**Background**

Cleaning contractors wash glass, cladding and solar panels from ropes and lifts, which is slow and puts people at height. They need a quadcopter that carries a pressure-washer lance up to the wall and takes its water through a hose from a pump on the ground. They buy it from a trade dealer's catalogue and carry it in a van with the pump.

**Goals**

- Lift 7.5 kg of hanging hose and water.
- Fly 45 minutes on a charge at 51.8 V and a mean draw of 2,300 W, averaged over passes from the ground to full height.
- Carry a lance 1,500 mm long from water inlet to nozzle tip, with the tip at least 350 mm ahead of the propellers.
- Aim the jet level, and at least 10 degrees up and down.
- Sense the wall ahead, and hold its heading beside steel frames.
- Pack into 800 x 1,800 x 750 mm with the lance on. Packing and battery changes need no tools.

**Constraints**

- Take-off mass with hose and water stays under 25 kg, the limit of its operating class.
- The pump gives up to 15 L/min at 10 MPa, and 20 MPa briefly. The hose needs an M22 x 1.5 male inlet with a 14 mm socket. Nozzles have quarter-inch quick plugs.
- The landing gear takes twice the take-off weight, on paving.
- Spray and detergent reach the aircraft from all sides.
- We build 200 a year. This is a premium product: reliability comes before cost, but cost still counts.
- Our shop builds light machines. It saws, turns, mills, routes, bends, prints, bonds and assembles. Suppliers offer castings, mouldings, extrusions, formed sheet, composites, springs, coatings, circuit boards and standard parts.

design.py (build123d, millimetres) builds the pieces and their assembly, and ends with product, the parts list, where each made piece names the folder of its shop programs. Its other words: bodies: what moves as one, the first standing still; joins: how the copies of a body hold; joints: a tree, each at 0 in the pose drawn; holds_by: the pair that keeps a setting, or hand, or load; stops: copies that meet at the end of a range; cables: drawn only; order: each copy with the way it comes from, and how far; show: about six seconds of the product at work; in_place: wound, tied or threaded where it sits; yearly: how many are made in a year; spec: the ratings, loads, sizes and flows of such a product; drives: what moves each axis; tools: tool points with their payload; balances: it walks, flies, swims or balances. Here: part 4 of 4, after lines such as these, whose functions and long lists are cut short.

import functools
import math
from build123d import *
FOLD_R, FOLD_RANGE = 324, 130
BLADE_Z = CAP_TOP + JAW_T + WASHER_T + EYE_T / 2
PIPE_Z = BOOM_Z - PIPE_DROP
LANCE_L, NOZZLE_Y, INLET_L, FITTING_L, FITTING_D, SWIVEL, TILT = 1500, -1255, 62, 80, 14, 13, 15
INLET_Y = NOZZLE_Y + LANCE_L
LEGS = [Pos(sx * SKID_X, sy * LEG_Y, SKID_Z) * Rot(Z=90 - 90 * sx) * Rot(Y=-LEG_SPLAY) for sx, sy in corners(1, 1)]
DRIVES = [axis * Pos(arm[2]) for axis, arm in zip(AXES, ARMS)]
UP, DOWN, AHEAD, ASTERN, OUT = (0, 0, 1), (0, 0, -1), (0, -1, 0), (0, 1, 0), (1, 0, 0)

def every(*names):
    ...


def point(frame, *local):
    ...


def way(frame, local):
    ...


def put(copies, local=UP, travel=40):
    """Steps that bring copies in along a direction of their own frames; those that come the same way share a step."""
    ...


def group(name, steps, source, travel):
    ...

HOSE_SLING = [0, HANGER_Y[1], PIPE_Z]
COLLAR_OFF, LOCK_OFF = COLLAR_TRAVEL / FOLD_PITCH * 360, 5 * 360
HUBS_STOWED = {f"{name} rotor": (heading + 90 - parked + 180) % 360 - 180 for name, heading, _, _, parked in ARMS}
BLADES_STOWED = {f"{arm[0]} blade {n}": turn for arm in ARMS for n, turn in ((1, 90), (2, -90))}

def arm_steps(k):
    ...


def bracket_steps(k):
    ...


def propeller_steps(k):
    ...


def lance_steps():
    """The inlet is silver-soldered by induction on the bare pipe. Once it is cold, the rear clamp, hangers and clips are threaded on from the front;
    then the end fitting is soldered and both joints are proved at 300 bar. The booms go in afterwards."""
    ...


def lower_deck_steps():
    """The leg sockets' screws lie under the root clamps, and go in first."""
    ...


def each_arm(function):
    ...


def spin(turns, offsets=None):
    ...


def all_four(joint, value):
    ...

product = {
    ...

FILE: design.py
    "order": [
        {"put": ["Cage floor-1"]}, *put(every("Cage post")), *put(every("Post screw")), *put(every("Cage side wall")), *put(["Cage end wall-1"]), *put(every("Wall screw")),
        {"put": every("Cage holder"), "from": DOWN, "travel": 50}, *group("lance", lance_steps(), DOWN, 50), *put(every("Floor screw"), UP, 120),
        *put(every("Battery pad"), UP, 120), *put(every("Slide strip"), UP, 120),
        *put(every("Leg")[:2], (-1, 0, 0), 170), *group("lower deck", lower_deck_steps(), way(LEGS[0], UP), 60), *put(every("Leg")[2:], (-1, 0, 0), 170),
        *put(every("Leg bolt")), *put(every("Leg nut"), UP, 15),
        *put(every("Skid tee"), DOWN), *put(every("Skid"), OUT, 340), *put(every("Tee screw")), *put(every("Skid sleeve")[:2], (-1, 0, 0), 160), *put(every("Skid sleeve")[2:], OUT, 160),
        *each_arm(arm_steps),
        *group("board", [{"put": ["Distribution board-1"]}, *put(every("Arm fuse", "Arm outlet", "Power terminal"))], UP, 70), *put(every("Board screw"), UP, 60), *put(every("Arm plug"), OUT, 15),
        *put(every("Power module", "Cable lug"), UP, 70), *put(every("Terminal screw"), UP, 60),
        *group("upper deck", [{"put": ["Upper plate-1"]}, *bracket_steps(0), *bracket_steps(1), *put(every("Bracket screw")), *put(every("Deck grommet")), *put(every("RTK standoff")),
                              *put(every("RTK screw")[:8]), *put(every("RTK module")), *put(every("RTK screw")[8:])], UP, 70),
        *put(every("Root screw")[12:] + every("Upper screw")), *put(every("Damping pad")), *put(every("Flight controller", "Radio receiver")), *put(every("Signal plug"), UP, 10),
        *group("canopy", [{"put": ["Canopy-1"]}, *put(every("Arm trim")), *put(every("Radar gasket")), *put(every("Radar")), *put(every("Radar screw")), *put(every("Radar nut"), UP, 15),
                          *put(every("Antenna seal")), *put(every("Satellite antenna")), *put(every("Antenna nut")), *put(every("Antenna plug"))], UP, 140),
        *put(every("Screw seal", "Knob seal")), *put(every("Canopy screw", "Canopy knob")), *put(every("Radar plug"), UP, 15),
        *put(every("Swivel stem", "Quick coupler")), *put(every("Nozzle", "Nozzle guard")),
        *put(every("Battery"), ASTERN, 280), {"put": ["Battery strap-1"], "in_place": "threaded"}, *put(["Cage end wall-2"]), *put(every("Gate screw")), *put(every("Battery plug"), DOWN, 20),
        *each_arm(propeller_steps),
    ],
    "show": [
        {"move": {**spin(3), "nozzle tilt": TILT}, "seconds": 1.2, "steady": True},
        {"move": {**spin(7), "nozzle tilt": -TILT}, "seconds": 1.6, "steady": True},
        {"move": {**spin(8, HUBS_STOWED), "nozzle tilt": 0}, "seconds": 0.7},
        {"move": {**BLADES_STOWED, **all_four("lock screw", LOCK_OFF)}, "seconds": 0.7},
        {"move": all_four("collar", COLLAR_OFF), "seconds": 0.6},
        {"move": all_four("fold", FOLD_RANGE), "seconds": 1.6},
    ],
    "spec": {
        "grams": 17400,
        # At 83 percent efficiency it draws 1,700 W at the ground and 2,900 W with all the hose hanging. At the mean of a pass up a facade it lands after 45 minutes
        # with a fifth of its 2,124 Wh left; held at full height, after 35
        "volts": 51.8, "watts": 2300, "run_hours": 0.75,
        "mates": [["Water inlet-1", "M22x1.5"]],
        "loads": [{"on": "Nozzle-1", "newtons": 50, "way": ASTERN, "at": [0, NOZZLE_Y, PIPE_Z]},  # recoil at 20 MPa
                  *[{"on": f"Propeller hub-{k + 1}", "newtons": 150, "way": UP, "at": point(DRIVES[k], 0, 0, BLADE_Z)} for k in (0, 2)],  # peak thrust on a front and a rear arm; the others mirror them
                  {"on": "Hose hanger-1", "newtons": 170, "way": DOWN, "at": HOSE_SLING},  # the whole hose on its sling, at peak thrust
                  {"in": "Water pipe-1", "bar": 200}],
        "flows": [{"of": "water", "bar": 100, "in": [0, INLET_Y - 3, PIPE_Z], "out": [0, NOZZLE_Y + 4.5, PIPE_Z], "bore": 1.5}],
    },
}
